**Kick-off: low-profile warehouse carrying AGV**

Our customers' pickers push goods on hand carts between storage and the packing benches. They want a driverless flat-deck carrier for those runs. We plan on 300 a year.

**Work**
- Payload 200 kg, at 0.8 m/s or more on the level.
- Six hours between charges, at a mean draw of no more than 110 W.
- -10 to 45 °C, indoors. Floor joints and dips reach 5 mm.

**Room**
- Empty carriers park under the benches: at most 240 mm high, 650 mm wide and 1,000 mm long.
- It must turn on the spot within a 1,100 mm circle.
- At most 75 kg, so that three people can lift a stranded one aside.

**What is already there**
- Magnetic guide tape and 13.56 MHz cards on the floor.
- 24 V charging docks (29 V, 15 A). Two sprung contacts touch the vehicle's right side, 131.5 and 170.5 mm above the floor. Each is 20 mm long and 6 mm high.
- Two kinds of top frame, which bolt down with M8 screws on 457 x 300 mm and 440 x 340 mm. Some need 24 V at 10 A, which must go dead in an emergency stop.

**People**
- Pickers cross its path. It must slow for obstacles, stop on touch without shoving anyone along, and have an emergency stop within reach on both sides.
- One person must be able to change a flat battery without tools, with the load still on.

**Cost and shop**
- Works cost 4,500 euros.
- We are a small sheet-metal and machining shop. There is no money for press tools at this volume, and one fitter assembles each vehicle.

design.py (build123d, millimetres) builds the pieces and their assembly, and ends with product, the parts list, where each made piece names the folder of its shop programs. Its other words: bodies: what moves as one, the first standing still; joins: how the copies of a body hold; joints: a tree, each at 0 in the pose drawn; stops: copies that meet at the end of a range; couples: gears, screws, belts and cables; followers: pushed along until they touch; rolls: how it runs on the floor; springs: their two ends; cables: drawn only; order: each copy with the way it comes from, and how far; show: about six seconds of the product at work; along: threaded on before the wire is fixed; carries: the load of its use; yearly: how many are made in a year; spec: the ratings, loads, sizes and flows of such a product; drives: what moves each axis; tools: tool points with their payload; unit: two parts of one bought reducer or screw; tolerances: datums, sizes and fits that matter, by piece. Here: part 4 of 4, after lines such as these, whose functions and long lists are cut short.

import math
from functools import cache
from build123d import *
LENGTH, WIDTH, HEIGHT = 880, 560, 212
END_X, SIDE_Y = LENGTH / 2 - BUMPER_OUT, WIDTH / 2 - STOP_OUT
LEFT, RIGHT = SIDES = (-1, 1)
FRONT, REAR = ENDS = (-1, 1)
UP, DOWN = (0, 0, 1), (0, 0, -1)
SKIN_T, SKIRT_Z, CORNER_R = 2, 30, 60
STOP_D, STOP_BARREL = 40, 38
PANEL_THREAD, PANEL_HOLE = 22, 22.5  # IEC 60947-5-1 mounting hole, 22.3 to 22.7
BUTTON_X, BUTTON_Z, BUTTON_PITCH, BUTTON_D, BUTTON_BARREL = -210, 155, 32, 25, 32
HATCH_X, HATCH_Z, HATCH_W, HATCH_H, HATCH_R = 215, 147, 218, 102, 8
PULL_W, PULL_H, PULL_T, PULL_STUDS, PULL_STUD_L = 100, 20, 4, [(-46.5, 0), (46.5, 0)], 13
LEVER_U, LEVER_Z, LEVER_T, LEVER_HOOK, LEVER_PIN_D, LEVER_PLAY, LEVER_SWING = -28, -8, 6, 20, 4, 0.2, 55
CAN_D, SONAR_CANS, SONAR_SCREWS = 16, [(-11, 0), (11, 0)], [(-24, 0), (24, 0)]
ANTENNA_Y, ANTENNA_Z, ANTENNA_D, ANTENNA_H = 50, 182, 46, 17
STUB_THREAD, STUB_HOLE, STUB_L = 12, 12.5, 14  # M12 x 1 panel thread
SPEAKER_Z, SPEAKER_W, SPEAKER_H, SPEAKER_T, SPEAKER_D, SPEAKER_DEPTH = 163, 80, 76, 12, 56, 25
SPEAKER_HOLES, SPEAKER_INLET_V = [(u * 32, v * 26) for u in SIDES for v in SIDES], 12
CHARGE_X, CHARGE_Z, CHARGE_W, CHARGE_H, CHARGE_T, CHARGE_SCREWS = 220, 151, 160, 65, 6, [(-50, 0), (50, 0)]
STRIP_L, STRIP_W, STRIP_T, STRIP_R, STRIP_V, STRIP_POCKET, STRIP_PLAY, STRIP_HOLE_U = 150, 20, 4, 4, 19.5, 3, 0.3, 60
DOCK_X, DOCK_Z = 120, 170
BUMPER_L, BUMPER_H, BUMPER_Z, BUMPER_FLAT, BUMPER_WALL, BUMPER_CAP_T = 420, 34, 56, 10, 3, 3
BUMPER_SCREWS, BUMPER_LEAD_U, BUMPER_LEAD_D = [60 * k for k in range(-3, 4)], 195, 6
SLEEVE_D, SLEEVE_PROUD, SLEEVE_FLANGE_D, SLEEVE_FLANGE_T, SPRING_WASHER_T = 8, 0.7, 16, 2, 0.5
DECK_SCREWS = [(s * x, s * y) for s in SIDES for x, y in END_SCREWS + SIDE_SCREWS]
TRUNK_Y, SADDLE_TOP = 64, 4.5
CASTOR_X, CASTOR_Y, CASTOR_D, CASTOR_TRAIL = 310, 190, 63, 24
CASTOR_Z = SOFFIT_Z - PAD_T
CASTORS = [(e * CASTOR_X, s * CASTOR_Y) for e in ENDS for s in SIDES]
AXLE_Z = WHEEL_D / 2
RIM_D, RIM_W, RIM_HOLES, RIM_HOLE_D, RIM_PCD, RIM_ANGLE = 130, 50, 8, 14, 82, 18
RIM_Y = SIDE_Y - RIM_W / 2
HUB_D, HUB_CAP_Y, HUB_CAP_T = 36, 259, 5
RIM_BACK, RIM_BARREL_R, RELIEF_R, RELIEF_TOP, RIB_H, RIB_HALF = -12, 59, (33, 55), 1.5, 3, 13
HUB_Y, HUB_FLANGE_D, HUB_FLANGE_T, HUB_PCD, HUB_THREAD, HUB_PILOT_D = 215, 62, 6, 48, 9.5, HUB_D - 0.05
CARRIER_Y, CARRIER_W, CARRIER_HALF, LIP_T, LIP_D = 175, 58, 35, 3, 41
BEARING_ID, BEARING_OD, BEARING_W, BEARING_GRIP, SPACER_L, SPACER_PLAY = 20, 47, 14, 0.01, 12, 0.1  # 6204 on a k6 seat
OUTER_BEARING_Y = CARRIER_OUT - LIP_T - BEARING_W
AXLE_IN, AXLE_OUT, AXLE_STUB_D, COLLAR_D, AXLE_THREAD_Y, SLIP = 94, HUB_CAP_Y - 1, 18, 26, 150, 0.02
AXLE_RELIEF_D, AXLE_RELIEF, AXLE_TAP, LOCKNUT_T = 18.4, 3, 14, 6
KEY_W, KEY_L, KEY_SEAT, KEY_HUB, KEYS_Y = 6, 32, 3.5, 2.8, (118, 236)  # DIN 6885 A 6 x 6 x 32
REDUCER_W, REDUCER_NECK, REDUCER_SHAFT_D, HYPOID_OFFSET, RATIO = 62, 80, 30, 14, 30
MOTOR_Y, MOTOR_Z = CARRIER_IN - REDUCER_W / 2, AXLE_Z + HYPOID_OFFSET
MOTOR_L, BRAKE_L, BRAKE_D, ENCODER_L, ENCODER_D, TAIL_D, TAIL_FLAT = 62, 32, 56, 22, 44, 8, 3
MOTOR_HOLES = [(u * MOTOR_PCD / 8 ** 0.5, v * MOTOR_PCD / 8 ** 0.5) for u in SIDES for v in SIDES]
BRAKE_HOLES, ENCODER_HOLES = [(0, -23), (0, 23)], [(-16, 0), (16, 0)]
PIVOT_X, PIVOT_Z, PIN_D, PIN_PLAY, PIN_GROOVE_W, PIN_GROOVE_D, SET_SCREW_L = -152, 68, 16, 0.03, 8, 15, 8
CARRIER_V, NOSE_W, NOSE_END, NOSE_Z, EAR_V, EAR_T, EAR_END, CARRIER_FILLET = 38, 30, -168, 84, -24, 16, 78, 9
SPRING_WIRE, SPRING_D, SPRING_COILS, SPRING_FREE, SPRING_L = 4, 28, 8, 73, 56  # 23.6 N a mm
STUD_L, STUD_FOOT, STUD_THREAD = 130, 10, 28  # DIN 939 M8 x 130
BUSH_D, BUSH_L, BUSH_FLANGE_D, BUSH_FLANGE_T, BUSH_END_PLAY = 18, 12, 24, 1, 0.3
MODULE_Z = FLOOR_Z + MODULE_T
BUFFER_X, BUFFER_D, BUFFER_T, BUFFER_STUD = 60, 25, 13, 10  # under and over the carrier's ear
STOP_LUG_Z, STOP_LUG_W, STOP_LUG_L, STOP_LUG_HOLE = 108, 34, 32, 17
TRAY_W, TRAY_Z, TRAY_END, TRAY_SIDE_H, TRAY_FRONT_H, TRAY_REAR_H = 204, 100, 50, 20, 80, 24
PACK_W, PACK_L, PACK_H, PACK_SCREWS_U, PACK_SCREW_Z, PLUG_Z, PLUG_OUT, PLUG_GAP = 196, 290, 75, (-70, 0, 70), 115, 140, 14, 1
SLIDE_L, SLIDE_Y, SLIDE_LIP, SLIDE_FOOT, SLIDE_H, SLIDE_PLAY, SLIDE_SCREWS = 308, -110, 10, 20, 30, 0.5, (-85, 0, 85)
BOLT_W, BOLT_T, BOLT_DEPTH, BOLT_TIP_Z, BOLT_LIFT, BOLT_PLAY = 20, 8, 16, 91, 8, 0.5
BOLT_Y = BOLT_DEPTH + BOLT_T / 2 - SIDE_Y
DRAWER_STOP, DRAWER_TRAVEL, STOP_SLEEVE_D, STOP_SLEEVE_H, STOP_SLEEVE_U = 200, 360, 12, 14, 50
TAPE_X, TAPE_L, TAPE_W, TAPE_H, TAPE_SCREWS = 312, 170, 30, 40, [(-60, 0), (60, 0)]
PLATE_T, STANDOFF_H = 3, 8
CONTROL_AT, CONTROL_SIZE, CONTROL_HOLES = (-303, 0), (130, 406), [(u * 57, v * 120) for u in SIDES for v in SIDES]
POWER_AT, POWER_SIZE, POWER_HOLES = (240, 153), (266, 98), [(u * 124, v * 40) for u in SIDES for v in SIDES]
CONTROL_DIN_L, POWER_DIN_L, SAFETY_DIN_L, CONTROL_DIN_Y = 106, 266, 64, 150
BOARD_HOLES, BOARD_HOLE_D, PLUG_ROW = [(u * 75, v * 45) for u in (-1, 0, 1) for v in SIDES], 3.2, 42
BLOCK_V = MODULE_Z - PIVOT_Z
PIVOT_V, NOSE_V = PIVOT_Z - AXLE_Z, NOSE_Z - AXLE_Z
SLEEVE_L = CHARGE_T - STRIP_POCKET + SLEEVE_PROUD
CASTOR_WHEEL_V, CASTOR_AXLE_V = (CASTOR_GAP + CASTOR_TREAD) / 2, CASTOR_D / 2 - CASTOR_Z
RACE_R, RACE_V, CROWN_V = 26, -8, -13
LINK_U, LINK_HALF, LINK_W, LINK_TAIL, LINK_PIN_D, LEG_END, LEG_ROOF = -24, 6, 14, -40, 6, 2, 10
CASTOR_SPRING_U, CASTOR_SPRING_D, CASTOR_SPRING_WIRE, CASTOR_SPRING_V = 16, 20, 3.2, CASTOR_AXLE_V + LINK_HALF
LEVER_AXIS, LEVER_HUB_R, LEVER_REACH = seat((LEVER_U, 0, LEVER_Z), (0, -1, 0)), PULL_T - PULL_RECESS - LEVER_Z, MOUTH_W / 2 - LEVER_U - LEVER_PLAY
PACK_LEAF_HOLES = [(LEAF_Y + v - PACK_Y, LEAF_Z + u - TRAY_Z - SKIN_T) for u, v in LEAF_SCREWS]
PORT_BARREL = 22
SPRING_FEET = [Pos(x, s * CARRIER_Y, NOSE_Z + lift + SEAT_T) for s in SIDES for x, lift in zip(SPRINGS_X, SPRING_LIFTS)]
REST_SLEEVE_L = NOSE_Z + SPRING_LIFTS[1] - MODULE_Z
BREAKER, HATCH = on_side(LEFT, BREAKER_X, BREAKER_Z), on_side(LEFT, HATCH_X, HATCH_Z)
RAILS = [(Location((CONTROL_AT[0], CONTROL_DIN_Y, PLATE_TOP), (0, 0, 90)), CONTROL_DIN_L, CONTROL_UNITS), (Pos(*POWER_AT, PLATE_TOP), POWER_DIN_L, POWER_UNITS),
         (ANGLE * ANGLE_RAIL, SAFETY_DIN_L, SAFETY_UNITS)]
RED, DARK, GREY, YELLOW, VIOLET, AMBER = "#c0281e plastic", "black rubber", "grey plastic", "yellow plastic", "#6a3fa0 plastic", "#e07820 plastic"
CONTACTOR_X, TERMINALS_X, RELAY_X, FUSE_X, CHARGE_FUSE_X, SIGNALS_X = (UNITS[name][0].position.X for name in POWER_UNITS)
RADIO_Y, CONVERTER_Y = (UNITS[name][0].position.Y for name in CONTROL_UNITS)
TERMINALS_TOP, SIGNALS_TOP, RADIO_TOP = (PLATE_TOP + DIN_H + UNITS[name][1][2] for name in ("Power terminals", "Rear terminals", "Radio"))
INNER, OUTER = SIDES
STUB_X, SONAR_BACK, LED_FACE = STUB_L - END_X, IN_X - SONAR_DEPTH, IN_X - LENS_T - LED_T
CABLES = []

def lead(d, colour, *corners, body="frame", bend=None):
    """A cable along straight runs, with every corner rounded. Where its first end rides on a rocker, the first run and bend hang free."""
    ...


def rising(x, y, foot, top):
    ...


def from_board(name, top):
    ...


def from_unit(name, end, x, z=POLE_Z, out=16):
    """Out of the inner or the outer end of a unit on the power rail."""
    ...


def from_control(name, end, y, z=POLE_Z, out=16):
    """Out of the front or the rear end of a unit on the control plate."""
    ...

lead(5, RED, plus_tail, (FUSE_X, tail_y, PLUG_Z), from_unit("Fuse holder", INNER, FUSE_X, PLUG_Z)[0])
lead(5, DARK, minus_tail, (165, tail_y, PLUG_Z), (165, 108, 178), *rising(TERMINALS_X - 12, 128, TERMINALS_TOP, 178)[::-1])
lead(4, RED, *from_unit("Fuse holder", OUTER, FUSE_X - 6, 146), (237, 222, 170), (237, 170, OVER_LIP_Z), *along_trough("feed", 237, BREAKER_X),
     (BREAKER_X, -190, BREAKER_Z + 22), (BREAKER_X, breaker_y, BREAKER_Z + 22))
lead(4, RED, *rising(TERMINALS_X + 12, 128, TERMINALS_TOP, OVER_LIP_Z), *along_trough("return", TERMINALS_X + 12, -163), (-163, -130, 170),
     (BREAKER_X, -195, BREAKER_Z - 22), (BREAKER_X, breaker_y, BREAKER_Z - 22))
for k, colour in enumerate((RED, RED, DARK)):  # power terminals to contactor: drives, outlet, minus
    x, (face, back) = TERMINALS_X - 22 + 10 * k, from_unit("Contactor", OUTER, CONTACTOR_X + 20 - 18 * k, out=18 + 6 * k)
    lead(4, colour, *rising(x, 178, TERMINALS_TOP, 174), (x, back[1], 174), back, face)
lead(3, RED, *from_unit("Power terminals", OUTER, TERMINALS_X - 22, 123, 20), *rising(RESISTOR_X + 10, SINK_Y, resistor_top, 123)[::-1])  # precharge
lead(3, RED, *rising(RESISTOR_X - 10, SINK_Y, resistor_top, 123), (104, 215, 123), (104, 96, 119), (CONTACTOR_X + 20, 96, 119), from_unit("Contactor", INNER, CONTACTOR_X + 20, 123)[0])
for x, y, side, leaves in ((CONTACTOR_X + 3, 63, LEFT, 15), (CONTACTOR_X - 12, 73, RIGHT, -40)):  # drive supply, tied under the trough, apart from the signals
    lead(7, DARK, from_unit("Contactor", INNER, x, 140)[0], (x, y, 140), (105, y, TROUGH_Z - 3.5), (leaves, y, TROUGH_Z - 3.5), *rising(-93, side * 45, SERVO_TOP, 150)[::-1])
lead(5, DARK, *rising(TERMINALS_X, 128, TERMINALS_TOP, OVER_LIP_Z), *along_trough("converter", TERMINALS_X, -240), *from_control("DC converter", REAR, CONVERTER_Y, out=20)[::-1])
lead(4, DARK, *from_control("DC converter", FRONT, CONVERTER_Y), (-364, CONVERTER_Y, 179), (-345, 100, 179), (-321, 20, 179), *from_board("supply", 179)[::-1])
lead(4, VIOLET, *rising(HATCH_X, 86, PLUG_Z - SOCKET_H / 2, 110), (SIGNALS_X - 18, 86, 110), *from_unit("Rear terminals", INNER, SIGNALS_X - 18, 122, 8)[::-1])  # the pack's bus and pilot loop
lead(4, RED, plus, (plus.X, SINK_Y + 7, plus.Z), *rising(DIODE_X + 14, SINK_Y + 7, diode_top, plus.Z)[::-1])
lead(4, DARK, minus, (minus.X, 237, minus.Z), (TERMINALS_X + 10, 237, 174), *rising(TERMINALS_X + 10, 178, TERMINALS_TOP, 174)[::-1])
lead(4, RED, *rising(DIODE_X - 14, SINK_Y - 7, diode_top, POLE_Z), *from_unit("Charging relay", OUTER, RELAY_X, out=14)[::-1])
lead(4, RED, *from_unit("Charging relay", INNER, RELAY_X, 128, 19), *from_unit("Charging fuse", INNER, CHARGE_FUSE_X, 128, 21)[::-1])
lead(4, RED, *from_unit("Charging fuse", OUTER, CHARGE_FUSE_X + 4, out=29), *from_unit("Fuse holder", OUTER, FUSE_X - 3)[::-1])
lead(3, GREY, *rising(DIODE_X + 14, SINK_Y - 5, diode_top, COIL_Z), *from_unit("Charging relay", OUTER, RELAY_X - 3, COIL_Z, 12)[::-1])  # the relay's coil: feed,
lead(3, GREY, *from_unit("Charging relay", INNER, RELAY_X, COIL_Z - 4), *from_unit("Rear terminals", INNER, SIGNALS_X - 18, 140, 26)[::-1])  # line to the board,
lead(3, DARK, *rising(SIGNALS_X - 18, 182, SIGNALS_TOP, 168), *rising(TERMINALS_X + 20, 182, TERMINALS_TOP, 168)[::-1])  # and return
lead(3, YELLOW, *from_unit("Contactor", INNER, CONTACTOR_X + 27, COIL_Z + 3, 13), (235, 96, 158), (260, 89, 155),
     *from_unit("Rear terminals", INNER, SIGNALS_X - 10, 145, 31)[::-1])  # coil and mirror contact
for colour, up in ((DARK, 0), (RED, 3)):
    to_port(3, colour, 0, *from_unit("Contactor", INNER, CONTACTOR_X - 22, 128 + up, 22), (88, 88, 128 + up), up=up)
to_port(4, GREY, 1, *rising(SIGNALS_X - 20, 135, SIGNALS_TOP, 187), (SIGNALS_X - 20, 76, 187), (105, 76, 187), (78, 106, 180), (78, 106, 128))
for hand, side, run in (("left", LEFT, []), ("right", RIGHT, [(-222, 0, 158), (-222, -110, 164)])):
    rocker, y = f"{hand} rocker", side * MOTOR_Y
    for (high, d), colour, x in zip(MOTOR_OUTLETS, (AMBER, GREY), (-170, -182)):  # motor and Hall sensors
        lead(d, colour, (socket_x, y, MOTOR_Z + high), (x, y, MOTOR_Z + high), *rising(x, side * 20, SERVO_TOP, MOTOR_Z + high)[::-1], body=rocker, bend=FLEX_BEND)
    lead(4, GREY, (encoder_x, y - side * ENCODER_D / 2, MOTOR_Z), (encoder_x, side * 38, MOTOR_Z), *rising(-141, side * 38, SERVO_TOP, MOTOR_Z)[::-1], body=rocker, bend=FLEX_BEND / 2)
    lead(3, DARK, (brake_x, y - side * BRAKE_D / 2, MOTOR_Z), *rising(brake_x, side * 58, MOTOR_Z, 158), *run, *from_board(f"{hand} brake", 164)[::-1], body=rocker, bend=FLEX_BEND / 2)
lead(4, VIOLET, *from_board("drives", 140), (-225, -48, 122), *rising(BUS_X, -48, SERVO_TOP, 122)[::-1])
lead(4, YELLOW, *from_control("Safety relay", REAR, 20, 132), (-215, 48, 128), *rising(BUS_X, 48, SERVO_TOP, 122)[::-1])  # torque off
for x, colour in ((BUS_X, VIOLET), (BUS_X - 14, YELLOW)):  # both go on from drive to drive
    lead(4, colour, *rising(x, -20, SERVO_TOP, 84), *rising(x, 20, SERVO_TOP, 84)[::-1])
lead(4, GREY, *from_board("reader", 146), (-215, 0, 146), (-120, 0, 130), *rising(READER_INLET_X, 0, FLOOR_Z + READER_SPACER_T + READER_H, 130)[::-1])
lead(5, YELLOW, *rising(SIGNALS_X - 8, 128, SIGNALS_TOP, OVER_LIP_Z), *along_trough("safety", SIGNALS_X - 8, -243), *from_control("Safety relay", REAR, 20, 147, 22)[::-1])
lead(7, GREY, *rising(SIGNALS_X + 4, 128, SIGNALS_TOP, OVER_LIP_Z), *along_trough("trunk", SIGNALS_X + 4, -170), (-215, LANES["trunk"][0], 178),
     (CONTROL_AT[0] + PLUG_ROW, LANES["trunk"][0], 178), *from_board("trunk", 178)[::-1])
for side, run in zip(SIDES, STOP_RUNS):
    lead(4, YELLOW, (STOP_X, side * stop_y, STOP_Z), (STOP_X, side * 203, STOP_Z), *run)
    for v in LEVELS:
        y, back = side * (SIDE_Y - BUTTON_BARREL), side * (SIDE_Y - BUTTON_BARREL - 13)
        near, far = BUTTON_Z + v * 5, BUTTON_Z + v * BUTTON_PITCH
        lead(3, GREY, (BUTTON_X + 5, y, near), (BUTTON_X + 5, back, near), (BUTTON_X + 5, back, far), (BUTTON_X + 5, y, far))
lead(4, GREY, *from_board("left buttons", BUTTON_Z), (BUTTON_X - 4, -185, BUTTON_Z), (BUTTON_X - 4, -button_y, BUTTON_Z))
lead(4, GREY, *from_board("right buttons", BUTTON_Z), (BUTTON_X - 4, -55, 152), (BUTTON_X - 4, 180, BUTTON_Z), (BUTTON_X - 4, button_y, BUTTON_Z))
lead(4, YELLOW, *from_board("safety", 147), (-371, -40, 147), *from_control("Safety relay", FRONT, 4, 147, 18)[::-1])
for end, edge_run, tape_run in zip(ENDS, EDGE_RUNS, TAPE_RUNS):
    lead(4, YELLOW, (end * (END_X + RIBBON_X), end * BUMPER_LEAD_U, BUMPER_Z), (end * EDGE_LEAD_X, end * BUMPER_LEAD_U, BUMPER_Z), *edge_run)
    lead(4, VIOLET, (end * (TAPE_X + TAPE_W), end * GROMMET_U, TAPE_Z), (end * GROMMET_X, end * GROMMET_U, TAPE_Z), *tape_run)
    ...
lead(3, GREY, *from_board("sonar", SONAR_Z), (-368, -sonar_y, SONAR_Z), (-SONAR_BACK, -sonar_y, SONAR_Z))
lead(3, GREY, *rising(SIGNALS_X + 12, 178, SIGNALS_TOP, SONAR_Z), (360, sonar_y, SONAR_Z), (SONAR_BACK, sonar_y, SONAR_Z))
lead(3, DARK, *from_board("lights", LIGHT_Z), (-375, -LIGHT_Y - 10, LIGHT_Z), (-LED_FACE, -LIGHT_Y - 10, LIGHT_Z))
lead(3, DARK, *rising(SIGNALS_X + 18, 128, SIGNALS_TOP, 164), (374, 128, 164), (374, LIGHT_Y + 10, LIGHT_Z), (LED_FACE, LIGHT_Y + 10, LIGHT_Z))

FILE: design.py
# Radio, operator socket, speaker and docking sensor
aerial_x = CONTROL_AT[0] - 34
lead(4, GREY, *from_board("radio", 172), (-381, -60, 160), (-381, 60, 140), *from_control("Radio", FRONT, RADIO_Y, out=30)[::-1])
lead(4, GREY, *from_board("panel", ANTENNA_Z), (-345, -40, ANTENNA_Z), (-358, 0, ANTENNA_Z), (STUB_X, 0, ANTENNA_Z))
lead(3, DARK, (STUB_X, -ANTENNA_Y, ANTENNA_Z), (-360, -ANTENNA_Y, ANTENNA_Z), (aerial_x, -10, 174), *rising(aerial_x, RADIO_Y - 10, RADIO_TOP, 174)[::-1])
lead(3, DARK, (STUB_X, ANTENNA_Y, ANTENNA_Z), (-372, ANTENNA_Y, ANTENNA_Z), (-372, 90, 172), *rising(aerial_x, RADIO_Y + 10, RADIO_TOP, 172)[::-1])
speaker_z = SPEAKER_Z + SPEAKER_INLET_V
lead(3, GREY, *rising(SIGNALS_X + 20, 160, SIGNALS_TOP, speaker_z), (SIGNALS_X + 20, 0, speaker_z), (END_X - SPEAKER_DEPTH, 0, speaker_z))
lead(3, GREY, *from_unit("Rear terminals", OUTER, SIGNALS_X - 13, 122, 20), (SIGNALS_X - 13, 255, 100), (DOCK_X + 30, 255, 100), (DOCK_X, 240, 125), (DOCK_X, 240, DOCK_Z),
     (DOCK_X, SIDE_Y - STUB_L, DOCK_Z))


def named(name, count, block=0):
    """So many copies in a row; block 1 is the second such row."""
    return [f"{name}-{block * count + k + 1}" for k in range(count)]


def made(folder, material, finish, **more):
    return {"folder": folder, "material": material, "finish": finish, **more}


def bought(name, finish=None, grams=None, threads=None, **more):
    return {"bought": name, **{k: v for k, v in dict(finish=finish, grams=grams, threads=threads).items() if v}, **more}


PITCH = {3: 0.5, 4: 0.7, 5: 0.8, 8: 1.25}


def thread(male, d, pitch, start, stop):
    return {"male": male, "d": d, "pitch": pitch, "from": list(start), "to": list(stop)}


def tapped(d, holes, start, stop):
    return [thread(False, d, PITCH[d], (u, v, start), (u, v, stop)) for u, v in holes]


def barrel(d, length):
    return [thread(True, d, PITCH.get(d, 1), (0, 0, 0), (0, 0, -length))]


def standoff(d, high, stud, depth, finish, grams):
    return bought(f"hexagon standoff M{d} x {high}, male and female", finish, grams, barrel(d, stud) + tapped(d, [(0, 0)], high, high - depth))


ORANGE, DECK_BLACK, BLACK = "#f26f21 paint", "#343434 paint", "black plastic"
S235, S355, DC01, AL5052, AL6061 = "mild steel S235", "structural steel S355", "steel DC01", "aluminium 5052-H32", "aluminium 6061-T6"
REDUCER = "right-angle hypoid reducer 30:1, 14 mm offset, 18 mm hollow shaft, 60 mm motor flange, greased and sealed"
MOTOR = "brushless servo motor 24 V 200 W, 3000 rpm, 0.64 N m, Hall sensors, rear shaft"
BRAKE, ENCODER = "spring-applied brake 24 V 7 W, 1.3 N m", "incremental encoder, 1000 lines, 5 V, 8 mm hollow shaft"
CASTOR = "spring-loaded twin-wheel swivel plate castor, 63 mm polyurethane wheels, 150 kg, 7 mm of travel from 260 to 440 N"
LATCH = "flush lever latch 100 x 20 with press-to-release handle, spring bolt and two M4 studs"
STOP = "emergency stop button 22 mm, 40 mm mushroom, twist release, 2 NC, 24 V 6 A"
PUSH = "ring-lit push button 22 mm, 24 V 2 A"
MCB = "DC circuit breaker 32 A 60 V with panel flange"
POWER_SOCKET = "float-mount blind-mate power socket with two guide pins, 2 poles of 60 A and 4 short signal pins"
RAIL_NAMES = ("DIN rail", "Long DIN rail", "Short DIN rail")
PANEL_NUT = bought("panel nut M22 x 1", "nickel", 5, [thread(False, PANEL_THREAD, 1, (0, 0, 0), (0, 0, 4))])
STANDARD = {
    "ISO10642 M8x20": ["Mounting screw"], "ISO10642 M5x16": ["Hub screw, thread lock"], "ISO10642 M4x20": ["Strip screw"], "ISO10642 M4x16": ["Saddle screw"],
    "ISO10642 M4x12": ["Deck screw", "Insulator screw"], "ISO10642 M3x12": ["Bezel screw"], "ISO10642 M3x10": ["Lid screw", "Bumper screw"],
    "ISO7380 M8x12": ["Blanking screw"], "ISO7380 M5x10": ["Battery screw"],
    "ISO7380 M4x16": ["Socket screw"], "ISO7380 M4x12": ["Bracket screw"], "ISO7380 M4x10": ["Angle screw, thread lock"],
    "ISO7380 M4x8": ["Speaker screw", "Sensor screw"], "ISO7380 M4x6": ["Rail screw, thread lock"],
    "ISO7380 M3x12": ["Reader screw"], "ISO7380 M3x8": ["Hanger screw, thread lock", "Servo screw, thread lock", "Case screw, thread lock", "Plate screw"],
    "ISO7380 M3x6": ["Leaf screw, thread lock", "Board screw"],
    "ISO4762 M6x25": ["Module screw, thread lock", "Sleeve screw"], "ISO4026 M6x8": ["Set screw, thread lock"],
    "ISO4762 M6x12": ["Castor screw, thread lock"], "ISO4762 M5x70": ["Reducer screw, thread lock"], "ISO4762 M5x14": ["Motor screw, thread lock", "Rim screw, thread lock"],
    "ISO4762 M3x20": ["Brake screw", "Encoder screw"], "TAPPING 4.2x13": ["Guide screw"],
    "ISO4032 M3": ["Breaker nut"], "DIN137 M4": ["Lug washer"], "DIN137 M8": ["Sleeve washer"], "ISO4035 M12x1": ["Stub nut"],
    "ISO10511 M4": ["Port nut", "Pull nut", "Bracket nut", "Flange nut", "Strip nut", "Lug nut"], "ISO10511 M6": ["Sleeve nut"], "ISO10511 M8": ["Preload nut"],
    "CLINCH M3": ["Bumper nut", "Lid nut"], "CLINCH M4": ["Insulator nut", "Rail nut", "Angle nut", "Trough nut"], "STUD M3x8": ["Breaker stud"], "STUD M4x15": ["Port stud"],
    "STANDOFF M3x12": ["Board standoff"], "ISO2338 6x12": ["Dowel"],
    "BEARING 6204": ["Bearing outer ring", "Bearing inner ring"],  # sealed and greased; balls and seals are left undrawn
}
FASTENER_FINISH = {**dict.fromkeys(["Deck screw", "Lid screw", "Bezel screw", "Insulator screw", "Breaker stud"], "blackened steel"), "Port stud": DECK_BLACK,
                   **dict.fromkeys(["Mounting screw", "Blanking screw", "Hub screw, thread lock", "Strip screw"], "stainless steel")}

PIECES = {
    "Base pan": made("base_pan", S355, ORANGE),
    "Rail": made("rail", S355, ORANGE),
    "Cross bar": made("cross_bar", S235, ORANGE),
    "Castor pad": made("castor_pad", S235, ORANGE),
    "Bumper beam": made("bumper_beam", S355, ORANGE),
    "Module plate": made("module_plate", S235, ORANGE),
    "Stop lug": made("stop_lug", S235, ORANGE),
    "Wheel housing": made("wheel_housing", DC01, ORANGE),
    "Front skin": made("front_skin", DC01, ORANGE),
    "Rear skin": made("rear_skin", DC01, ORANGE),
    "Stop cup": made("stop_cup", DC01, ORANGE),
    "End ledge": made("end_ledge", S235, ORANGE),
    "Side ledge": made("side_ledge", S235, ORANGE),
    "Deck": made("deck", AL5052, DECK_BLACK),
    "Port lid": made("port_lid", AL5052, DECK_BLACK),
    "Port tray": made("port_tray", DC01, "zinc steel"),
    "Pivot block": made("pivot_block", AL6061, "aluminium"),
    "Left carrier": made("left_carrier", AL6061, "aluminium"),
    "Right carrier": made("right_carrier", AL6061, "aluminium"),
    "Drive spring": made("drive_spring", "spring steel", "zinc steel"),
    "Spring seat": made("spring_seat", "brass C360", "brass"),
    "Pivot pin": made("pivot_pin", "stainless steel 303", "stainless steel"),
    "Axle": made("axle", "alloy steel 42CrMo4", "blackened steel"),
    "Inner spacer": made("inner_spacer", S235, "blackened steel"),
    "Outer spacer": made("outer_spacer", S235, "blackened steel"),
    "Hub": made("hub", AL6061, "aluminium"),
    "Hub cap": made("hub_cap", AL6061, "aluminium"),
    "Rim": made("rim", AL6061, "aluminium"),
    "Tyre": made("tyre", "rubber NR", "black rubber"),
    "Battery tray": made("battery_tray", DC01, "zinc steel"),
    "Hatch": made("hatch", DC01, ORANGE),
    "Battery guide": made("battery_guide", "HDPE", "white plastic"),
    "Detent leaf": made("detent_leaf", "stainless spring steel 301", "stainless steel", flexible=True),
    "Socket bracket": made("socket_bracket", S235, "zinc steel"),
    "Bumper rail": made("bumper_rail", "aluminium 6063-T6", "aluminium"),
    "Bumper": made("bumper", "rubber EPDM", "black rubber"),
    "Bumper cap": made("bumper_cap", "rubber EPDM", "black rubber"),
    "Light lens": made("light_lens", "PC", "clear"),
    "Sensor bezel": made("sensor_bezel", "acetal (POM)", BLACK),
    "Charging insulator": made("charging_insulator", "phenolic laminate", "#18a868 plastic"),
    "Charging strip": made("charging_strip", "copper", "copper"),
    "Contact sleeve": made("contact_sleeve", "copper", "copper"),
    "Cable trough": made("cable_trough", AL5052, "aluminium"),
    "Relay bracket": made("relay_bracket", AL5052, "aluminium"),
    "Sensor bracket": made("sensor_bracket", AL5052, "aluminium"),
    "Reader spacer": made("reader_spacer", "acetal (POM)", BLACK),
    "Control plate": made("control_plate", AL5052, "aluminium"),
    "Power plate": made("power_plate", AL5052, "aluminium"),
    "Controller board": made("controller_board", "FR4", "green plastic"),

    **{name: bought(size, FASTENER_FINISH.get(name)) for size, names in STANDARD.items() for name in names},
    **dict.fromkeys(["Socket nut", "Stop nut", "Button nut"], PANEL_NUT),
    "Pivot bush": bought("flanged plain bush 16 x 18 x 12, PTFE-lined bronze", "bronze", 7, material="phosphor bronze"),
    "Buffer": bought("rubber buffer 25 x 13 with an M8 stud", "black rubber", 16, barrel(8, BUFFER_STUD), material="rubber NR"),
    "Spring stud, thread lock": bought("stud DIN 939 M8 x 130, 8.8", "zinc steel", 53, barrel(8, STUD_FOOT) + [thread(True, 8, PITCH[8], (0, 0, STUD_L - STUD_THREAD), (0, 0, STUD_L))],
                                       material="bolt steel 23MnB4"),
    "Rest sleeve": bought(f"spacer sleeve 8.4 x 12, cut to {REST_SLEEVE_L:g}", "zinc steel", 20, material=S235),
    "Stop sleeve": bought("spacer sleeve 6.2 x 12 x 14", "zinc steel", 9, material=S235),
    "Float sleeve": bought("spacer sleeve 4.3 x 6 x 5", "zinc steel", 0.5, material=S235),
    "Socket washer": bought("heavy washer DIN 7349, 4.3 x 12 x 1.6", "zinc steel", 1, material=S235),
    "Key": bought("parallel key DIN 6885 A 6 x 6 x 32", "steel", 9, material="steel C45"),
    "Axle locknut": bought("self-locking bearing nut KM4, M20 x 1", "steel", 20, [thread(False, BEARING_ID, 1, (0, 0, 0), (0, 0, LOCKNUT_T))], material="steel C45"),
    "Plate standoff": standoff(3, STANDOFF_H, 5, 6.5, "brass", 2),
    "Grommet": bought("cable grommet for a 16 mm hole", "black rubber", 2, material="rubber NBR"),
    "Cable saddle": bought("open cable saddle 34 x 27 with an M4 insert", "white plastic", 4, tapped(4, [(0, 0)], 0, -SADDLE_TOP)),
    "Lead bush": bought("sleeve grommet for a 6 mm hole", "black rubber", 1, material="rubber NBR"),
    "Reducer case": bought(REDUCER, "#3c4650 paint", 1000, [thread(False, 5, 0.8, (-REDUCER_NECK, HYPOID_OFFSET + u, v), (10 - REDUCER_NECK, HYPOID_OFFSET + u, v)) for u, v in MOTOR_HOLES]),
    "Reducer output": bought(REDUCER, "steel", 380),
    "Reducer input": bought(REDUCER, "steel", 130),
    "Motor stator": bought(MOTOR, "black paint", 720, tapped(3, BRAKE_HOLES, -MOTOR_L, 6 - MOTOR_L)),
    "Motor rotor": bought(MOTOR, "steel", 260),
    "Brake": bought(BRAKE, "steel", 345, tapped(3, ENCODER_HOLES, 0, -6)),
    "Brake disc": bought(BRAKE, "steel", 35),
    "Encoder": bought(ENCODER, BLACK, 44),
    "Encoder disc": bought(ENCODER, "aluminium", 6),
    "Castor plate": bought(CASTOR, "zinc steel", 280, material=S235),
    "Castor fork": bought(CASTOR, "zinc steel", 230, material=S235),
    "Castor link": bought(CASTOR, "zinc steel", 120, material=S235),
    "Castor spring": bought(CASTOR, "zinc steel", 27, material="spring steel"),
    "Castor wheel": bought(CASTOR, "#8c2a1e plastic", 100),
    "Pull": bought(LATCH, "stainless steel", 25, [thread(True, 4, 0.7, (u, v, 0), (u, v, -PULL_STUD_L)) for u, v in PULL_STUDS]),
    "Pull lever": bought(LATCH, "stainless steel", 85),
    "Latch case": bought(LATCH, BLACK, 80),
    "Latch bolt": bought(LATCH, "zinc steel", 85),
    "Battery": bought("LiFePO4 battery 24 V 30 Ah with protection board, charge-fed frost heater, thermistor, gauge and sleep command on CAN, waking on charge, and blind-mate plug",
                      "#2a5caa paint", 6500,
                      [*[thread(False, 5, 0.8, (u, 0, PACK_SCREW_Z - TRAY_Z - SKIN_T), (u, -10, PACK_SCREW_Z - TRAY_Z - SKIN_T)) for u in PACK_SCREWS_U],
                       *[thread(False, 3, 0.5, (PACK_W / 2, v, z), (PACK_W / 2 - 7, v, z)) for v, z in PACK_LEAF_HOLES]]),
    "Battery socket": bought(POWER_SOCKET, "grey plastic", 25),
    "Socket contact": bought(POWER_SOCKET, "brass", 11, material="brass C360"),
    "Switching ribbon": bought("safety-edge ribbon switch 24 V with 8k2 end resistor", "yellow plastic", 30),
    "LED strip": bought("addressable LED strip 24 V 1.5 W in a silicone sleeve", "#8d8d92 plastic", 6),
    "Ultrasonic sensor": bought("twin-transducer ultrasonic sensor, RS-485 and a contact that is closed while clear, 24 V 0.4 W", "aluminium", 30, tapped(3, SONAR_SCREWS, -SKIN_T, -SKIN_T - 8)),
    "Antenna": bought("puck antenna 2.4 and 5 GHz, M12 stud", BLACK, 40, barrel(STUB_THREAD, STUB_L)),
    "Operator socket": bought("M12 panel socket, 5 poles, with cap", BLACK, 18, barrel(STUB_THREAD, STUB_L)),
    "Docking sensor": bought("infrared docking sensor M12, 24 V 0.3 W", "grey plastic", 12, barrel(STUB_THREAD, STUB_L)),
    "Emergency stop switch": bought(STOP, BLACK, 35, barrel(PANEL_THREAD, STOP_BARREL)),
    "Emergency stop button": bought(STOP, "#d8101c plastic", 15),
    "Push button": bought(PUSH, "stainless steel", 28, barrel(PANEL_THREAD, BUTTON_BARREL)),
    "Green ring": bought(PUSH, "#2fa844 plastic", 1),
    "Red ring": bought(PUSH, "#d83848 plastic", 1),
    "Yellow ring": bought(PUSH, "#f5d028 plastic", 1),
    "Main breaker": bought(MCB, "white plastic", 105),
    "Breaker toggle": bought(MCB, "#38383c plastic", 2),
    "Speaker": bought("panel speaker with voice module, 24 V 5 W", "#8a8c90 plastic", 150, tapped(4, SPEAKER_HOLES, 0, 8)),
    "Extension socket": bought("keyed circular panel socket M22, 4 poles, 10 A", "nickel", 25, barrel(PANEL_THREAD, PORT_BARREL)),
    "Magnetic tape sensor": bought("magnetic guide sensor, 16 points, CAN, 24 V 1 W", BLACK, 250, [thread(False, 4, 0.7, (0, u, v), (8, u, v)) for u, v in TAPE_SCREWS]),
    "Card reader": bought("RFID card reader 13.56 MHz, RS-485, 24 V 1.5 W", "grey plastic", 180),
    "Servo drive": bought("servo drive 24 V, 12 A rated, 35 A peak, CANopen, safe torque off, separate logic supply", "#20242a paint", 280),
    "Thermal pad": bought("thermal pad 132 x 68 x 0.5", "#9fb7c9 rubber", 10, material="silicone"),
    **{name: bought(f"top-hat rail 35 x 7.5 x {length}, EN 60715", "zinc steel", round(0.345 * length), material=S235)
       for name, (_, length, _) in zip(RAIL_NAMES, RAILS)},
    "End clamp": bought("screw end clamp for top-hat rail, 8 wide, with DIN rail clip", "grey plastic", 12),
    "Cable lug": bought("angled ring lug, 4 mm2, for M4", "nickel", 2, material="copper"),
    "Power terminals": bought("distribution terminal block, 2 poles, 60 A, push-in, with two 10 A branch fuses and DIN rail clip", "grey plastic", 150),
    "Contactor": bought("DC contactor, 2 poles and a minus link, 63 A, mirror contact, coil 24 V 3 W with suppressor and DIN rail clip", "white plastic", 360),
    "Charging relay": bought("relay 25 A, coil 24 V 1 W for 18 to 32 V, with suppressor and DIN rail clip", "white plastic", 100),
    "Charging fuse": bought("fuse holder 10 x 38 with 20 A fuse and DIN rail clip", "grey plastic", 65),
    "Charging diode": bought("ideal diode module 60 V 20 A for chassis mounting, with a 1 A fused tap on its input", "aluminium", 70),
    "Precharge resistor": bought("aluminium-housed precharge resistor 47 ohm 25 W", "aluminium", 18),
    "Fuse holder": bought("fuse holder 14 x 51 with 40 A fuse and DIN rail clip", "grey plastic", 140),
    "Rear terminals": bought("push-in signal terminal block, 24 poles, 24 V 6 A, with DIN rail clip", "grey plastic", 100),
    "Safety relay": bought("safety relay for two stop circuits and two safety edges, an enable input, three outputs and a feedback loop, 24 V 2 W, with DIN rail clip",
                           "yellow plastic", 300),
    "Radio": bought("Wi-Fi serial server 24 V 2 W for two outside antennas, with DIN rail clip", "#3a4048 plastic", 120),
    "DC converter": bought("isolated DC converter 18 to 36 V in, 24 V 2.5 A out, with DIN rail clip", "#3a4048 plastic", 200),
}

X, Y = (lambda s: (s, 0, 0)), (lambda s: (0, s, 0))
HANDS, CORNER_NAMES = ("left", "right"), ("front left", "front right", "rear left", "rear right")
BODIES = {"frame": ["Base pan-1"], "bolt": ["Latch bolt-1"], "lever": ["Pull lever-1"],
          "drawer": ["Battery tray-1", "Hatch-1", "Pull-1", "Latch case-1", "Battery-1", "Detent leaf-1", *named("Pull nut", 2), *named("Battery screw", 3),
                     *named("Leaf screw, thread lock", 2)]}
JOINTS, JOINS, END_STOPS, SPRINGS, FOLLOWERS = [], [], [], [], []


def of(block, *pieces):
    """The copies that one module, end or corner has of pieces, each a name or (name, count)."""
    return [copy for piece in pieces for copy in (named(piece, 1, block) if isinstance(piece, str) else named(*piece, block))]


def join(kind, host, *guests):
    JOINS.extend([guest, host, kind] for guest in guests)


def hinge(name, on, moves, at, axis=(0, 1, 0), **more):
    JOINTS.append({"name": name, "type": "hinge", "on": on, "moves": moves, "at": list(at), "axis": list(axis), **more})


def swing(face, edge):
    """The angle at which a level face, so high over its pivot, meets a fixed edge at (distance, height) from that pivot."""
    return round(math.degrees(math.atan2(edge[1], edge[0]) - math.asin(face / math.hypot(*edge))), 2)


def coil(copy, lower_body, upper_body, foot, length):
    x, y, z = foot
    SPRINGS.append({"copy": copy, "from": [lower_body, [x, y, z]], "to": [upper_body, [x, y, z + length]]})


# A drive wheel drops 8 or rises 9 before the carrier's ear meets a buffer.
EAR_Z, BUFFER_EDGE, SEAT_RANGES = AXLE_Z + EAR_V, BUFFER_X + BUFFER_D / 2 - PIVOT_X, ([-3, 5], [0, 7])
ROCKER_RANGE = [swing(face - PIVOT_Z, (BUFFER_EDGE, stop - PIVOT_Z)) for face, stop in ((EAR_Z, MODULE_Z + BUFFER_T), (EAR_Z + EAR_T, STOP_LUG_Z - BUFFER_T))]
LINK_RANGE = [0, swing(LINK_HALF, (LEG_END - LINK_U, LEG_ROOF))]
for k, (hand, side) in enumerate(zip(HANDS, SIDES)):
    n, carrier = k + 1, f"{hand.capitalize()} carrier-1"
    BODIES[f"{hand} rocker"] = [carrier, *of(k, "Pivot pin", "Set screw, thread lock", ("Bearing outer ring", 2), "Outer spacer", "Reducer case", ("Reducer screw, thread lock", 4),
                                             "Motor stator", ("Motor screw, thread lock", 4), "Brake", ("Brake screw", 2), "Encoder", ("Encoder screw", 2))]
    BODIES[f"{hand} wheel"] = of(k, "Axle", ("Bearing inner ring", 2), "Inner spacer", "Axle locknut", ("Key", 2), "Reducer output", "Hub", "Rim", "Tyre",
                                 ("Rim screw, thread lock", RIM_HOLES), "Hub cap", "Hub screw, thread lock")
    BODIES[f"{hand} rotor"] = of(k, "Motor rotor", "Reducer input", "Brake disc", "Encoder disc")
    hinge(f"{hand} rocker", "frame", f"{hand} rocker", (PIVOT_X, side * CARRIER_Y, PIVOT_Z), (0, -1, 0), range=ROCKER_RANGE)
    hinge(f"{hand} wheel", f"{hand} rocker", f"{hand} wheel", (0, side * RIM_Y, AXLE_Z), (0, -1, 0))
    hinge(f"{hand} rotor", f"{hand} rocker", f"{hand} rotor", (-REDUCER_NECK, side * MOTOR_Y, MOTOR_Z), X(REAR))
    END_STOPS.extend({"joint": f"{hand} rocker", "at": at, "between": [carrier, buffer]} for at, buffer in zip(ROCKER_RANGE, named("Buffer", 2, k)))
    for j, stage in enumerate(("first", "second")):
        name, (cup, spring), foot = f"{hand} {stage} seat", of(2 * k + j, "Spring seat", "Drive spring"), SPRING_FEET[2 * k + j].position
        BODIES[name] = [cup]
        JOINTS.append({"name": name, "type": "slide", "on": "frame", "moves": name, "at": list(foot), "axis": list(UP), "range": SEAT_RANGES[j]})
        FOLLOWERS.append({"joint": name, "between": [cup, carrier], "toward": -1})
        coil(spring, name, "frame", foot, SPRING_L)
    END_STOPS.append({"joint": f"{hand} second seat", "at": 0, "between": [f"Spring seat-{2 * n}", f"Rest sleeve-{n}"]})
    join("press", f"Module plate-{n}", *named("Dowel", 2, k))
    join("press", f"Pivot block-{n}", *named("Pivot bush", 2, k))
    join("press", f"Axle-{n}", *of(k, ("Bearing inner ring", 2), ("Key", 2)))
    join("overmould", f"Rim-{n}", f"Tyre-{n}")
    # MIG fillets, stitched along the skin; the ledges are held on the deck's jig and welded from below, so the deck lies flat
    join("weld", "Base pan-1", *of(k, "Rail", ("Castor pad", 2), "Bumper beam", "Module plate"))
    join("weld", f"Rail-{n}", f"Wheel housing-{n}", f"Module plate-{n}", f"Stop lug-{n}", *named("Cross bar", 4))
    join("weld", "Front skin-1", f"Stop cup-{n}", f"Side ledge-{n}", f"Wheel housing-{n}")
    join("weld", "Rear skin-1", f"Side ledge-{n}", f"Wheel housing-{n}")
for k, skin in enumerate(("Front skin-1", "Rear skin-1")):
    join("weld", skin, "Base pan-1", *of(k, "End ledge", "Bumper beam"))
    join("glue", skin, *named("Light lens", 2, k))  # elastic acrylic foam tape
    join("glue", f"Bumper-{k + 1}", *named("Bumper cap", 2, k))
    join("press", skin, f"Lead bush-{k + 1}")
    join("press", "Base pan-1", f"Lead bush-{k + 3}")
    join("snap", f"Bumper rail-{k + 1}", f"Bumper-{k + 1}")  # the rubber's lips close behind the tee
join("weld", "Front skin-1", "Rear skin-1")  # TIG butt seams over the arches, ground flush

join("press", "Deck-1", *named("Port stud", 4))
join("press", "Port tray-1", *named("Lid nut", 4))
FRONT_CLINCHED = named("Bumper nut", len(BUMPER_SCREWS))
REAR_CLINCHED = named("Bumper nut", len(BUMPER_SCREWS), 1)
join("press", "Front skin-1", *FRONT_CLINCHED, *named("Breaker stud", 4))
join("press", "Rear skin-1", *REAR_CLINCHED, *named("Insulator nut", 2))
join("press", "Control plate-1", *named("Rail nut", 2), *named("Angle nut", 2), *named("Board standoff", len(BOARD_HOLES)))
join("press", "Power plate-1", *named("Rail nut", 2, 1))
join("press", "Relay bracket-1", *named("Rail nut", 2, 2))
join("press", "Cable trough-1", *named("Trough nut", 2))
join("snap", "Base pan-1", *named("Grommet", 2))
for k, (name, (_, _, units)) in enumerate(zip(RAIL_NAMES, RAILS)):
    join("clamp", f"{name}-1", *of(0, *units), *named("End clamp", 2, k))
for k, (corner, (x, y)) in enumerate(zip(CORNER_NAMES, CASTORS)):
    BODIES[f"{corner} fork"], BODIES[f"{corner} link"] = of(k, "Castor fork", "Castor spring"), of(k, "Castor link")
    hinge(f"{corner} swivel", "frame", f"{corner} fork", (x, y, CASTOR_Z + RACE_V), UP)
    hinge(f"{corner} link", f"{corner} fork", f"{corner} link", (x + LINK_U, y, CASTOR_D / 2), (0, -1, 0), range=LINK_RANGE)
    END_STOPS.extend({"joint": f"{corner} link", "at": at, "between": of(k, "Castor link", "Castor fork")} for at in LINK_RANGE)
    coil(f"Castor spring-{k + 1}", f"{corner} link", f"{corner} fork", (x + CASTOR_SPRING_U, y, CASTOR_Z + CASTOR_SPRING_V), CROWN_V - CASTOR_SPRING_V)
    for j, (wheel, s) in enumerate(zip(named("Castor wheel", 2, k), SIDES), 1):
        BODIES[f"{corner} castor wheel {j}"] = [wheel]
        hinge(f"{corner} castor wheel {j}", f"{corner} link", f"{corner} castor wheel {j}", (x + CASTOR_TRAIL, y + s * CASTOR_WHEEL_V, CASTOR_D / 2), (0, -1, 0))
    join("glue", f"Light lens-{k + 1}", f"LED strip-{k + 1}")
JOINTS += [{"name": "drawer", "type": "slide", "on": "frame", "moves": "drawer", "at": [HATCH_X, SLIDE_Y, TRAY_Z], "axis": [0, -1, 0], "range": [0, DRAWER_STOP],
            "after": {"pull lever": LEVER_SWING}, "holds_by": ["Latch bolt-1", "Base pan-1"]},
           {"name": "latch", "type": "slide", "on": "drawer", "moves": "bolt", "at": [HATCH_X, BOLT_Y, HATCH_Z], "axis": list(UP), "range": [0, BOLT_LIFT]}]
hinge("pull lever", "drawer", "lever", (HATCH * LEVER_AXIS).position, DOWN, range=[0, LEVER_SWING], holds_by="hand")
FOLLOWERS.append({"joint": "latch", "between": ["Latch bolt-1", "Pull lever-1"], "toward": -1})
END_STOPS += [{"joint": "drawer", "at": 0, "between": ["Battery tray-1", "Stop sleeve-1"]}, {"joint": "drawer", "at": DRAWER_STOP, "between": ["Detent leaf-1", "Rear skin-1"]},
              *[{"joint": "latch", "at": at, "between": ["Latch bolt-1", "Latch case-1"]} for at in (0, BOLT_LIFT)],
              {"joint": "pull lever", "at": LEVER_SWING, "between": ["Pull lever-1", "Pull-1"]}]


# Order of assembly

def put(copies, way=None, travel=30):
    step = {"put": [copies] if isinstance(copies, str) else copies}
    return {**step, "from": list(way), "travel": travel} if way else step


def lower(copies, *moves):
    """Comes down from above, then makes moves in reverse."""
    return {**put(copies), "path": [*map(list, moves), [0, 0, HEIGHT]]}


def group(name, *steps):
    return {"group": name, "steps": list(steps)}


def weldment():
    yield put("Base pan-1")
    yield put(named("Castor pad", 4) + named("Bumper beam", 2), DOWN, 80)
    yield lower(named("Module plate", 2))
    yield lower(named("Rail", 2))
    yield lower(named("Cross bar", 4))
    for n, side in enumerate(SIDES, 1):
        yield lower(f"Stop lug-{n}", (0, -10 * side, 0))
        yield put(f"Wheel housing-{n}", Y(side), 80)
    yield group("front shell", put("Front skin-1"), put(FRONT_CLINCHED, X(REAR)), put(named("Breaker stud", 4), Y(LEFT)),
                put("Stop cup-1", Y(RIGHT)), put("Stop cup-2", Y(LEFT)))
    yield put("@front shell", X(FRONT), END_X + 20)
    yield group("rear shell", put("Rear skin-1"), put(REAR_CLINCHED, X(FRONT)), put(named("Insulator nut", 2), Y(LEFT)))
    yield put("@rear shell", X(REAR), END_X + 20)
    for n in (1, 2):
        yield put(f"End ledge-{n}", UP)
        yield put(f"Side ledge-{n}", UP)


def fittings():
    for k, (end, side) in enumerate((e, s) for e in ENDS for s in SIDES):
        yield group(f"light {k + 1}", put(f"Light lens-{k + 1}"), put(f"LED strip-{k + 1}", (-end, -side, 0), 80))
        yield lower(f"@light {k + 1}", (-3 * end, -3 * side, 0), (0, -23 * side, 0), (-21 * end, 0, 0))
        yield lower(f"Ultrasonic sensor-{k + 1}", (-30 * end, 0, 0))
        yield put(f"Sensor bezel-{k + 1}", X(end))
        yield put(named("Bezel screw", 2, k), X(end))
    yield put(named("Antenna", 2) + ["Operator socket-1"], X(FRONT))
    yield lower(named("Stub nut", 3), (25, 0, 0))
    yield put("Docking sensor-1", Y(RIGHT))
    yield lower("Stub nut-4", (0, -25, 0))
    yield lower(["Main breaker-1", "Breaker toggle-1"], (0, 13, 0), (0, 0, -12), (0, 70, 0), (-18, 0, 0))
    yield lower(named("Breaker nut", 4), (0, 25, 0))
    for k, side in enumerate(SIDES):
        yield put(of(k, "Emergency stop switch", "Emergency stop button"), Y(side), 80)
        yield lower(f"Stop nut-{k + 1}", (0, -50 * side, 0))
        for j, colour in enumerate(("Green", "Red", "Yellow")):
            yield put([f"Push button-{3 * k + j + 1}", f"{colour} ring-{k + 1}"], Y(side), 50)
        yield lower(named("Button nut", 3, k), (0, -35 * side, 0))
    yield put("Speaker-1", X(REAR), 50)
    yield lower(named("Speaker screw", 4), (-35, 0, 0), (0, 0, 10))
    yield group("charging plate", put("Charging insulator-1"), put(named("Charging strip", 2), Y(RIGHT)), put(named("Strip screw", 4), Y(RIGHT)),
                *[put(named(name, 2), Y(LEFT)) for name in ("Sleeve washer", "Contact sleeve", "Cable lug", "Lug washer", "Lug nut", "Strip nut")])
    yield put("@charging plate", Y(RIGHT))
    yield put(named("Insulator screw", 2), Y(RIGHT))
    yield put(named("Grommet", 2) + named("Lead bush", 2, 1), DOWN, 80)


def drive_module(k, side):
    """Built on the bench, lowered in, slid outward over its dowels and screwed down from above; then the springs go on, and their nuts set them."""
    n, out, inward, front = k + 1, Y(side), Y(-side), X(FRONT)
    first, second = (of(2 * k + j, "Bearing outer ring", "Bearing inner ring") for j in (0, 1))
    yield group(f"carrier {n}", put(f"{HANDS[k].capitalize()} carrier-1"), put(first, inward, 70), put(f"Axle-{n}", out, 130), put(f"Inner spacer-{n}", inward, 110),
                put(second, inward, 100), put(f"Axle locknut-{n}", inward, 90), put(f"Outer spacer-{n}", inward, 90), put(named("Key", 2, k), X(REAR), 90))
    yield group(f"module {n}", put(f"Pivot block-{n}"), *[lower(bush, (0, -f * (BUSH_L + 1), 0)) for bush, f in zip(named("Pivot bush", 2, k), SIDES)],
                put(f"@carrier {n}", UP, 60), put(f"Pivot pin-{n}", out, 70), put(f"Set screw, thread lock-{n}", UP),
                put(of(k, "Reducer case", "Reducer output", "Reducer input"), inward, 70), put(named("Reducer screw, thread lock", 4, k), inward, 80),
                put(of(k, "Motor stator", "Motor rotor"), front, 130), put(named("Motor screw, thread lock", 4, k), front, 120), put(of(k, "Brake", "Brake disc"), front, 60),
                put(named("Brake screw", 2, k), front, 60), put(of(k, "Encoder", "Encoder disc"), front), put(named("Encoder screw", 2, k), front))
    under, over = named("Buffer", 2, k)
    yield lower([*named("Dowel", 2, k), under])
    yield lower(over, (0, 0, -BUFFER_STUD - 2), (0, -40 * side, 0))
    yield lower(f"@module {n}", (0, 0, 6), (0, -56 * side, 0), (0, 0, 42), (90, 0, 0))
    yield lower(named("Module screw, thread lock", 4, k))
    for copies in (named("Spring stud, thread lock", 2, k), f"Rest sleeve-{n}", named("Spring seat", 2, k), named("Drive spring", 2, k), named("Spring seat", 2, k + 2),
                   named("Preload nut", 2, k)):
        yield lower(copies)


def filled_rail(k, face, along):
    """A top-hat rail is screwed on from the side face, and its units go on along it."""
    first, last = named("End clamp", 2, k)
    yield put(named("Rail nut", 2, k), [-v for v in face])
    yield put(f"{RAIL_NAMES[k]}-1", face, 40)
    yield put(named("Rail screw, thread lock", 2, k), face, 40)
    for unit in (first, *of(0, *RAILS[k][2]), last):
        yield put(unit, along, POWER_DIN_L + 50)


def power_plate():
    """Lowered in the middle and slid under the cross bars, before the battery's guides are in its way."""
    yield lower(named("Plate standoff", 4, 1))
    yield group("Power plate", put("Power plate-1"), *filled_rail(1, UP, X(REAR)))
    yield lower("@Power plate", (0, 0, 3), (0, -POWER_AT[1], 0), (-175, 0, 0))
    yield lower(named("Plate screw", 4, 1))


def running_gear():
    for k, side in enumerate(SIDES):
        n = k + 1
        yield from drive_module(k, side)
        yield group(f"wheel {n}", put(f"Rim-{n}"), put(f"Tyre-{n}", Y(side), 60), put(f"Hub-{n}", Y(-side), 60), put(named("Rim screw, thread lock", RIM_HOLES, k), Y(-side)))
        yield put(f"@wheel {n}", Y(side), 70)
        yield put(f"Hub cap-{n}", Y(side))
        yield put(f"Hub screw, thread lock-{n}", Y(side))
    yield from power_plate()
    for k, side in enumerate(SIDES):
        yield {**put(f"Battery guide-{k + 1}"), "path": [[0, 0, 10], [-30 * side, 0, 0], [0, -DRAWER_TRAVEL, 0]]}  # through the hatch
    yield put(named("Guide screw", 6), DOWN, 90)
    for k in range(4):
        yield put(of(k, "Castor plate", "Castor fork", "Castor link", "Castor spring", ("Castor wheel", 2)), DOWN, 100)
        yield put(named("Castor screw, thread lock", 4, k), DOWN, 100)
    for k, end in enumerate(ENDS):
        n = k + 1
        yield group(f"tape sensor {n}", put(f"Sensor bracket-{n}"), put(f"Magnetic tape sensor-{n}", X(end), 40), put(named("Sensor screw", 2, k), X(-end)))
        yield put(f"@tape sensor {n}", DOWN, 100)
        yield put(named("Hanger screw, thread lock", 2, k), DOWN, 100)
        yield put(f"Bumper rail-{n}", X(end))
        yield put(named("Bumper screw", len(BUMPER_SCREWS), k), X(end))
        yield put(f"Lead bush-{n}", X(-end), 15)
        yield group(f"edge {n}", put(f"Bumper-{n}"), put(f"Switching ribbon-{n}", Y(LEFT), BUMPER_L))
        yield put(f"@edge {n}", X(end), 50)  # the ribbon's lead goes through its bush first
        yield put(named("Bumper cap", 2, k), X(end), 50)


def electrics():
    yield lower(named("Thermal pad", 2), (0, 0, 4), (120, 0, 0))
    yield lower(named("Servo drive", 2), (0, 0, 4), (120, 0, 0))
    yield lower(named("Servo screw, thread lock", 4))
    yield lower("Reader spacer-1")
    yield lower("Card reader-1")
    yield lower(named("Reader screw", 4))
    yield lower(["Precharge resistor-1", "Charging diode-1"])
    yield lower(named("Case screw, thread lock", 4))
    yield lower(named("Plate standoff", 4))
    nuts, *safety_rail = filled_rail(2, Y(LEFT), UP)
    yield group("angle", put("Relay bracket-1"), nuts)
    yield group("Control plate", put("Control plate-1"), put(named("Angle nut", 2) + named("Board standoff", len(BOARD_HOLES)), DOWN), *filled_rail(0, UP, Y(RIGHT)),
                put("@angle", UP, 80), put(named("Angle screw, thread lock", 2), UP, 90), *safety_rail,
                put("Controller board-1", UP, 80), put(named("Board screw", len(BOARD_HOLES)), UP, 80))
    yield lower("@Control plate")
    yield lower(named("Plate screw", 4))
    yield group("socket", put("Socket bracket-1"), put(["Battery socket-1", *named("Socket contact", 2)], Y(LEFT), 40),
                *[put(named(name, 2), Y(LEFT), 40) for name in ("Float sleeve", "Socket washer", "Socket screw")], put(named("Flange nut", 2), Y(RIGHT), 40))
    yield lower("@socket", (0, 0, 5), (-55, 0, 0))
    yield lower(named("Bracket screw", 2))
    yield put(named("Bracket nut", 2), DOWN, 100)
    yield lower(named("Stop sleeve", 2))
    yield lower(named("Sleeve screw", 2))
    yield put(named("Sleeve nut", 2), DOWN, 100)
    yield lower(named("Cable saddle", 2), (30, 0, 0))
    yield put(named("Saddle screw", 2), UP)
    yield group("trough", put("Cable trough-1"), {**put(named("Trough nut", 2)), "path": [[0, 0, -5], [0, 40, 0]]})
    yield lower("@trough", (0, 0, -1), (-140, 0, 0))
    yield put(named("Saddle screw", 2, 1), UP)


def closing():
    # The cables are laid and plugged in before the drawer and the deck, and have no steps of their own
    yield group("drawer", put("Battery tray-1"), put(["Latch case-1", "Latch bolt-1"], UP, 100), put("Hatch-1", Y(LEFT)), put(["Pull-1", "Pull lever-1"], Y(LEFT)),
                put(named("Pull nut", 2), Y(RIGHT)), put("Battery-1", UP, 80), put(named("Battery screw", 3), Y(RIGHT), 40),
                put("Detent leaf-1", X(REAR)), put(named("Leaf screw, thread lock", 2), X(REAR)))
    yield put("@drawer", Y(LEFT), DRAWER_TRAVEL)  # the bolt and the leaf spring aside on their bevels
    yield group("port", put("Port tray-1"), put(named("Lid nut", 4), DOWN, 60), put(named("Extension socket", 2), UP, 60), put(named("Socket nut", 2), DOWN))
    yield group("deck", put("Deck-1"), put(named("Port stud", 4), UP), put("@port", DOWN), put(named("Port nut", 4), DOWN, 60))
    yield put("@deck", UP, 70)
    yield put(named("Deck screw", len(DECK_SCREWS)) + named("Mounting screw", 4) + named("Blanking screw", 4), UP)
    yield put("Port lid-1", UP)
    yield put(named("Lid screw", 4), UP)


def drawing(datums, *features):
    return {"general": "ISO 2768-mK", "datums": datums, "features": list(features)}


# A band lies about the drawn size: js6 makes the bearing seat 20 k6, and the stub and the hub's seat slip into H7 bores with 0.01 to 0.05 of play.
BORE_AT, KEYWAY_BAND = [BEARING_OD / 2, 0, CARRIER_W / 2], 0.02
TOLERANCES = {
    **{name: drawing([[CARRIER_HALF - 5, 0, 0], BORE_AT], {"at": BORE_AT, "size": "H7", "ra": 1.6}, {"at": [(LIP_D + BEARING_OD) / 4, 0, CARRIER_W - LIP_T], "place": 0.05},
                     {"at": [PIVOT_X, v, CARRIER_W / 2], "size": "H7", "position": 0.1}) for name, v in (("Left carrier", PIVOT_V), ("Right carrier", -PIVOT_V))},
    "Pivot block": drawing([[0, BLOCK_V, 0], [0, 0, CARRIER_W / 2 - 5]], *[{"at": [0, 0, s * (CARRIER_W / 2 - 5)], "size": "H7", "position": 0.05} for s in SIDES]),
    "Pivot pin": drawing([[PIN_D / 4, 0, CARRIER_W / 2]], *[{"at": [(PIN_D - PIN_PLAY) / 2, 0, s * CARRIER_W / 4], "size": "js7", "ra": 0.8} for s in SIDES]),
    "Axle": drawing([[COLLAR_D / 2 - 1, 0, OUTER_BEARING_Y + BEARING_W], [BEARING_ID / 2, 0, OUTER_BEARING_Y]],
                    {"at": [BEARING_ID / 2, 0, OUTER_BEARING_Y], "size": "js6", "ra": 0.8},
                    *[{"at": [(SLIP - d) / 2, 0, y], "size": "js6", "ra": 0.8} for y, d in zip(KEYS_Y, (AXLE_STUB_D, BEARING_ID))],
                    *[{"at": [d / 2 - KEY_SEAT + 1, s * KEY_W / 2, y], "place": KEYWAY_BAND} for y, d in zip(KEYS_Y, (AXLE_STUB_D, BEARING_ID)) for s in SIDES]),
    # The rim slips onto the hub with 0.04 to 0.1 of play, and both spacers have 0.09 at least.
    "Hub": drawing([[HUB_FLANGE_D / 2 - 2, 0, RIM_BACK], [-BEARING_ID / 2, 0, 0]], {"at": [-BEARING_ID / 2, 0, 0], "size": "H7", "ra": 1.6},
                   {"at": [HUB_PILOT_D / 2, 0, RIM_BACK / 2], "size": "js7", "position": 0.05, "ra": 1.6}),
    "Rim": drawing([[HUB_FLANGE_D / 2 - 2, 0, RIM_BACK], [HUB_D / 2, 0, RIM_BACK / 2]], {"at": [HUB_D / 2, 0, RIM_BACK / 2], "size": "H8", "ra": 1.6}),
    **{name: drawing([[r, 0, 0]], {"at": [r, 0, SPACER_L], "place": 0.03}, {"at": [d / 2, 0, SPACER_L / 2], "size": band})
       for name, r, d, band in (("Inner spacer", (BEARING_ID + COLLAR_D) / 4, BEARING_ID + SPACER_PLAY, "H9"),
                                ("Outer spacer", (LIP_D + BEARING_OD) / 4, BEARING_OD - SPACER_PLAY, "h9"))},
    # The wave washer's gap stays between 0.55 and 0.85, whatever the laminate's thickness.
    "Charging insulator": drawing([[0, 0, 0]], *[{"at": [0, s * STRIP_V, CHARGE_T - STRIP_POCKET], "place": 0.1} for s in SIDES]),
    "Contact sleeve": drawing([[SLEEVE_D / 2 - 1, 0, SLEEVE_FLANGE_T + SLEEVE_L]], {"at": [SLEEVE_FLANGE_D / 2 - 2, 0, SLEEVE_FLANGE_T], "place": 0.05}),
}

product = {
    "name": "Low-profile warehouse carrying AGV",
    "yearly": 300,
    "pieces": PIECES,
    "bodies": BODIES,
    "joins": JOINS,
    "joints": JOINTS,
    "stops": END_STOPS,
    "springs": SPRINGS,
    "followers": FOLLOWERS,
    "couples": [{"follows": f"{hand} rotor", "drive": f"{hand} wheel", "ratio": RATIO, "between": of(k, "Reducer input", "Reducer output"), "unit": True} for k, hand in enumerate(HANDS)],
    # 0.64 N m rated and 1.9 peak at 3000 rpm, through 30 to 1 at 80%
    "drives": [{"joint": f"{hand} wheel", "by": of(k, "Motor stator", "Motor rotor"), "rated": 15, "peak": 45, "speed": 600, "brake": True} for k, hand in enumerate(HANDS)],
    "rolls": {"along": [-1, 0, 0], "wheels": [*[[f"{hand} wheel", f"Tyre-{k + 1}"] for k, hand in enumerate(HANDS)],
                                              *[[body, copies[0]] for body, copies in BODIES.items() if "castor wheel" in body]]},
    "tools": [{"on": "Deck-1", "at": [0, 0, HEIGHT], "payload_kg": 200}],
    "carries": [{"on": ["Deck-1"], "newtons": 1962}],
    "cables": CABLES,
    "tolerances": TOLERANCES,
    "order": [*weldment(), *fittings(), *running_gear(), *electrics(), *closing()],
    "show": [
        {"light": True, "seconds": 0.3},
        {"move": {"roll": 600}, "seconds": 2},
        {"move": {"roll": 0, **{f"{corner} swivel": 180 for corner in CORNER_NAMES}}, "seconds": 2},
        {"move": {"pull lever": LEVER_SWING}, "seconds": 0.3},
        {"move": {"drawer": DRAWER_STOP}, "seconds": 0.8},
        {"move": {"drawer": 0}, "seconds": 0.8},
        {"move": {"pull lever": 0}, "seconds": 0.2},
    ],
    "spec": {"size": [LENGTH, WIDTH, HEIGHT], "grams": 73000, "volts": 24, "watts": 110, "run_hours": 6, "celsius": [-10, 45]},
}
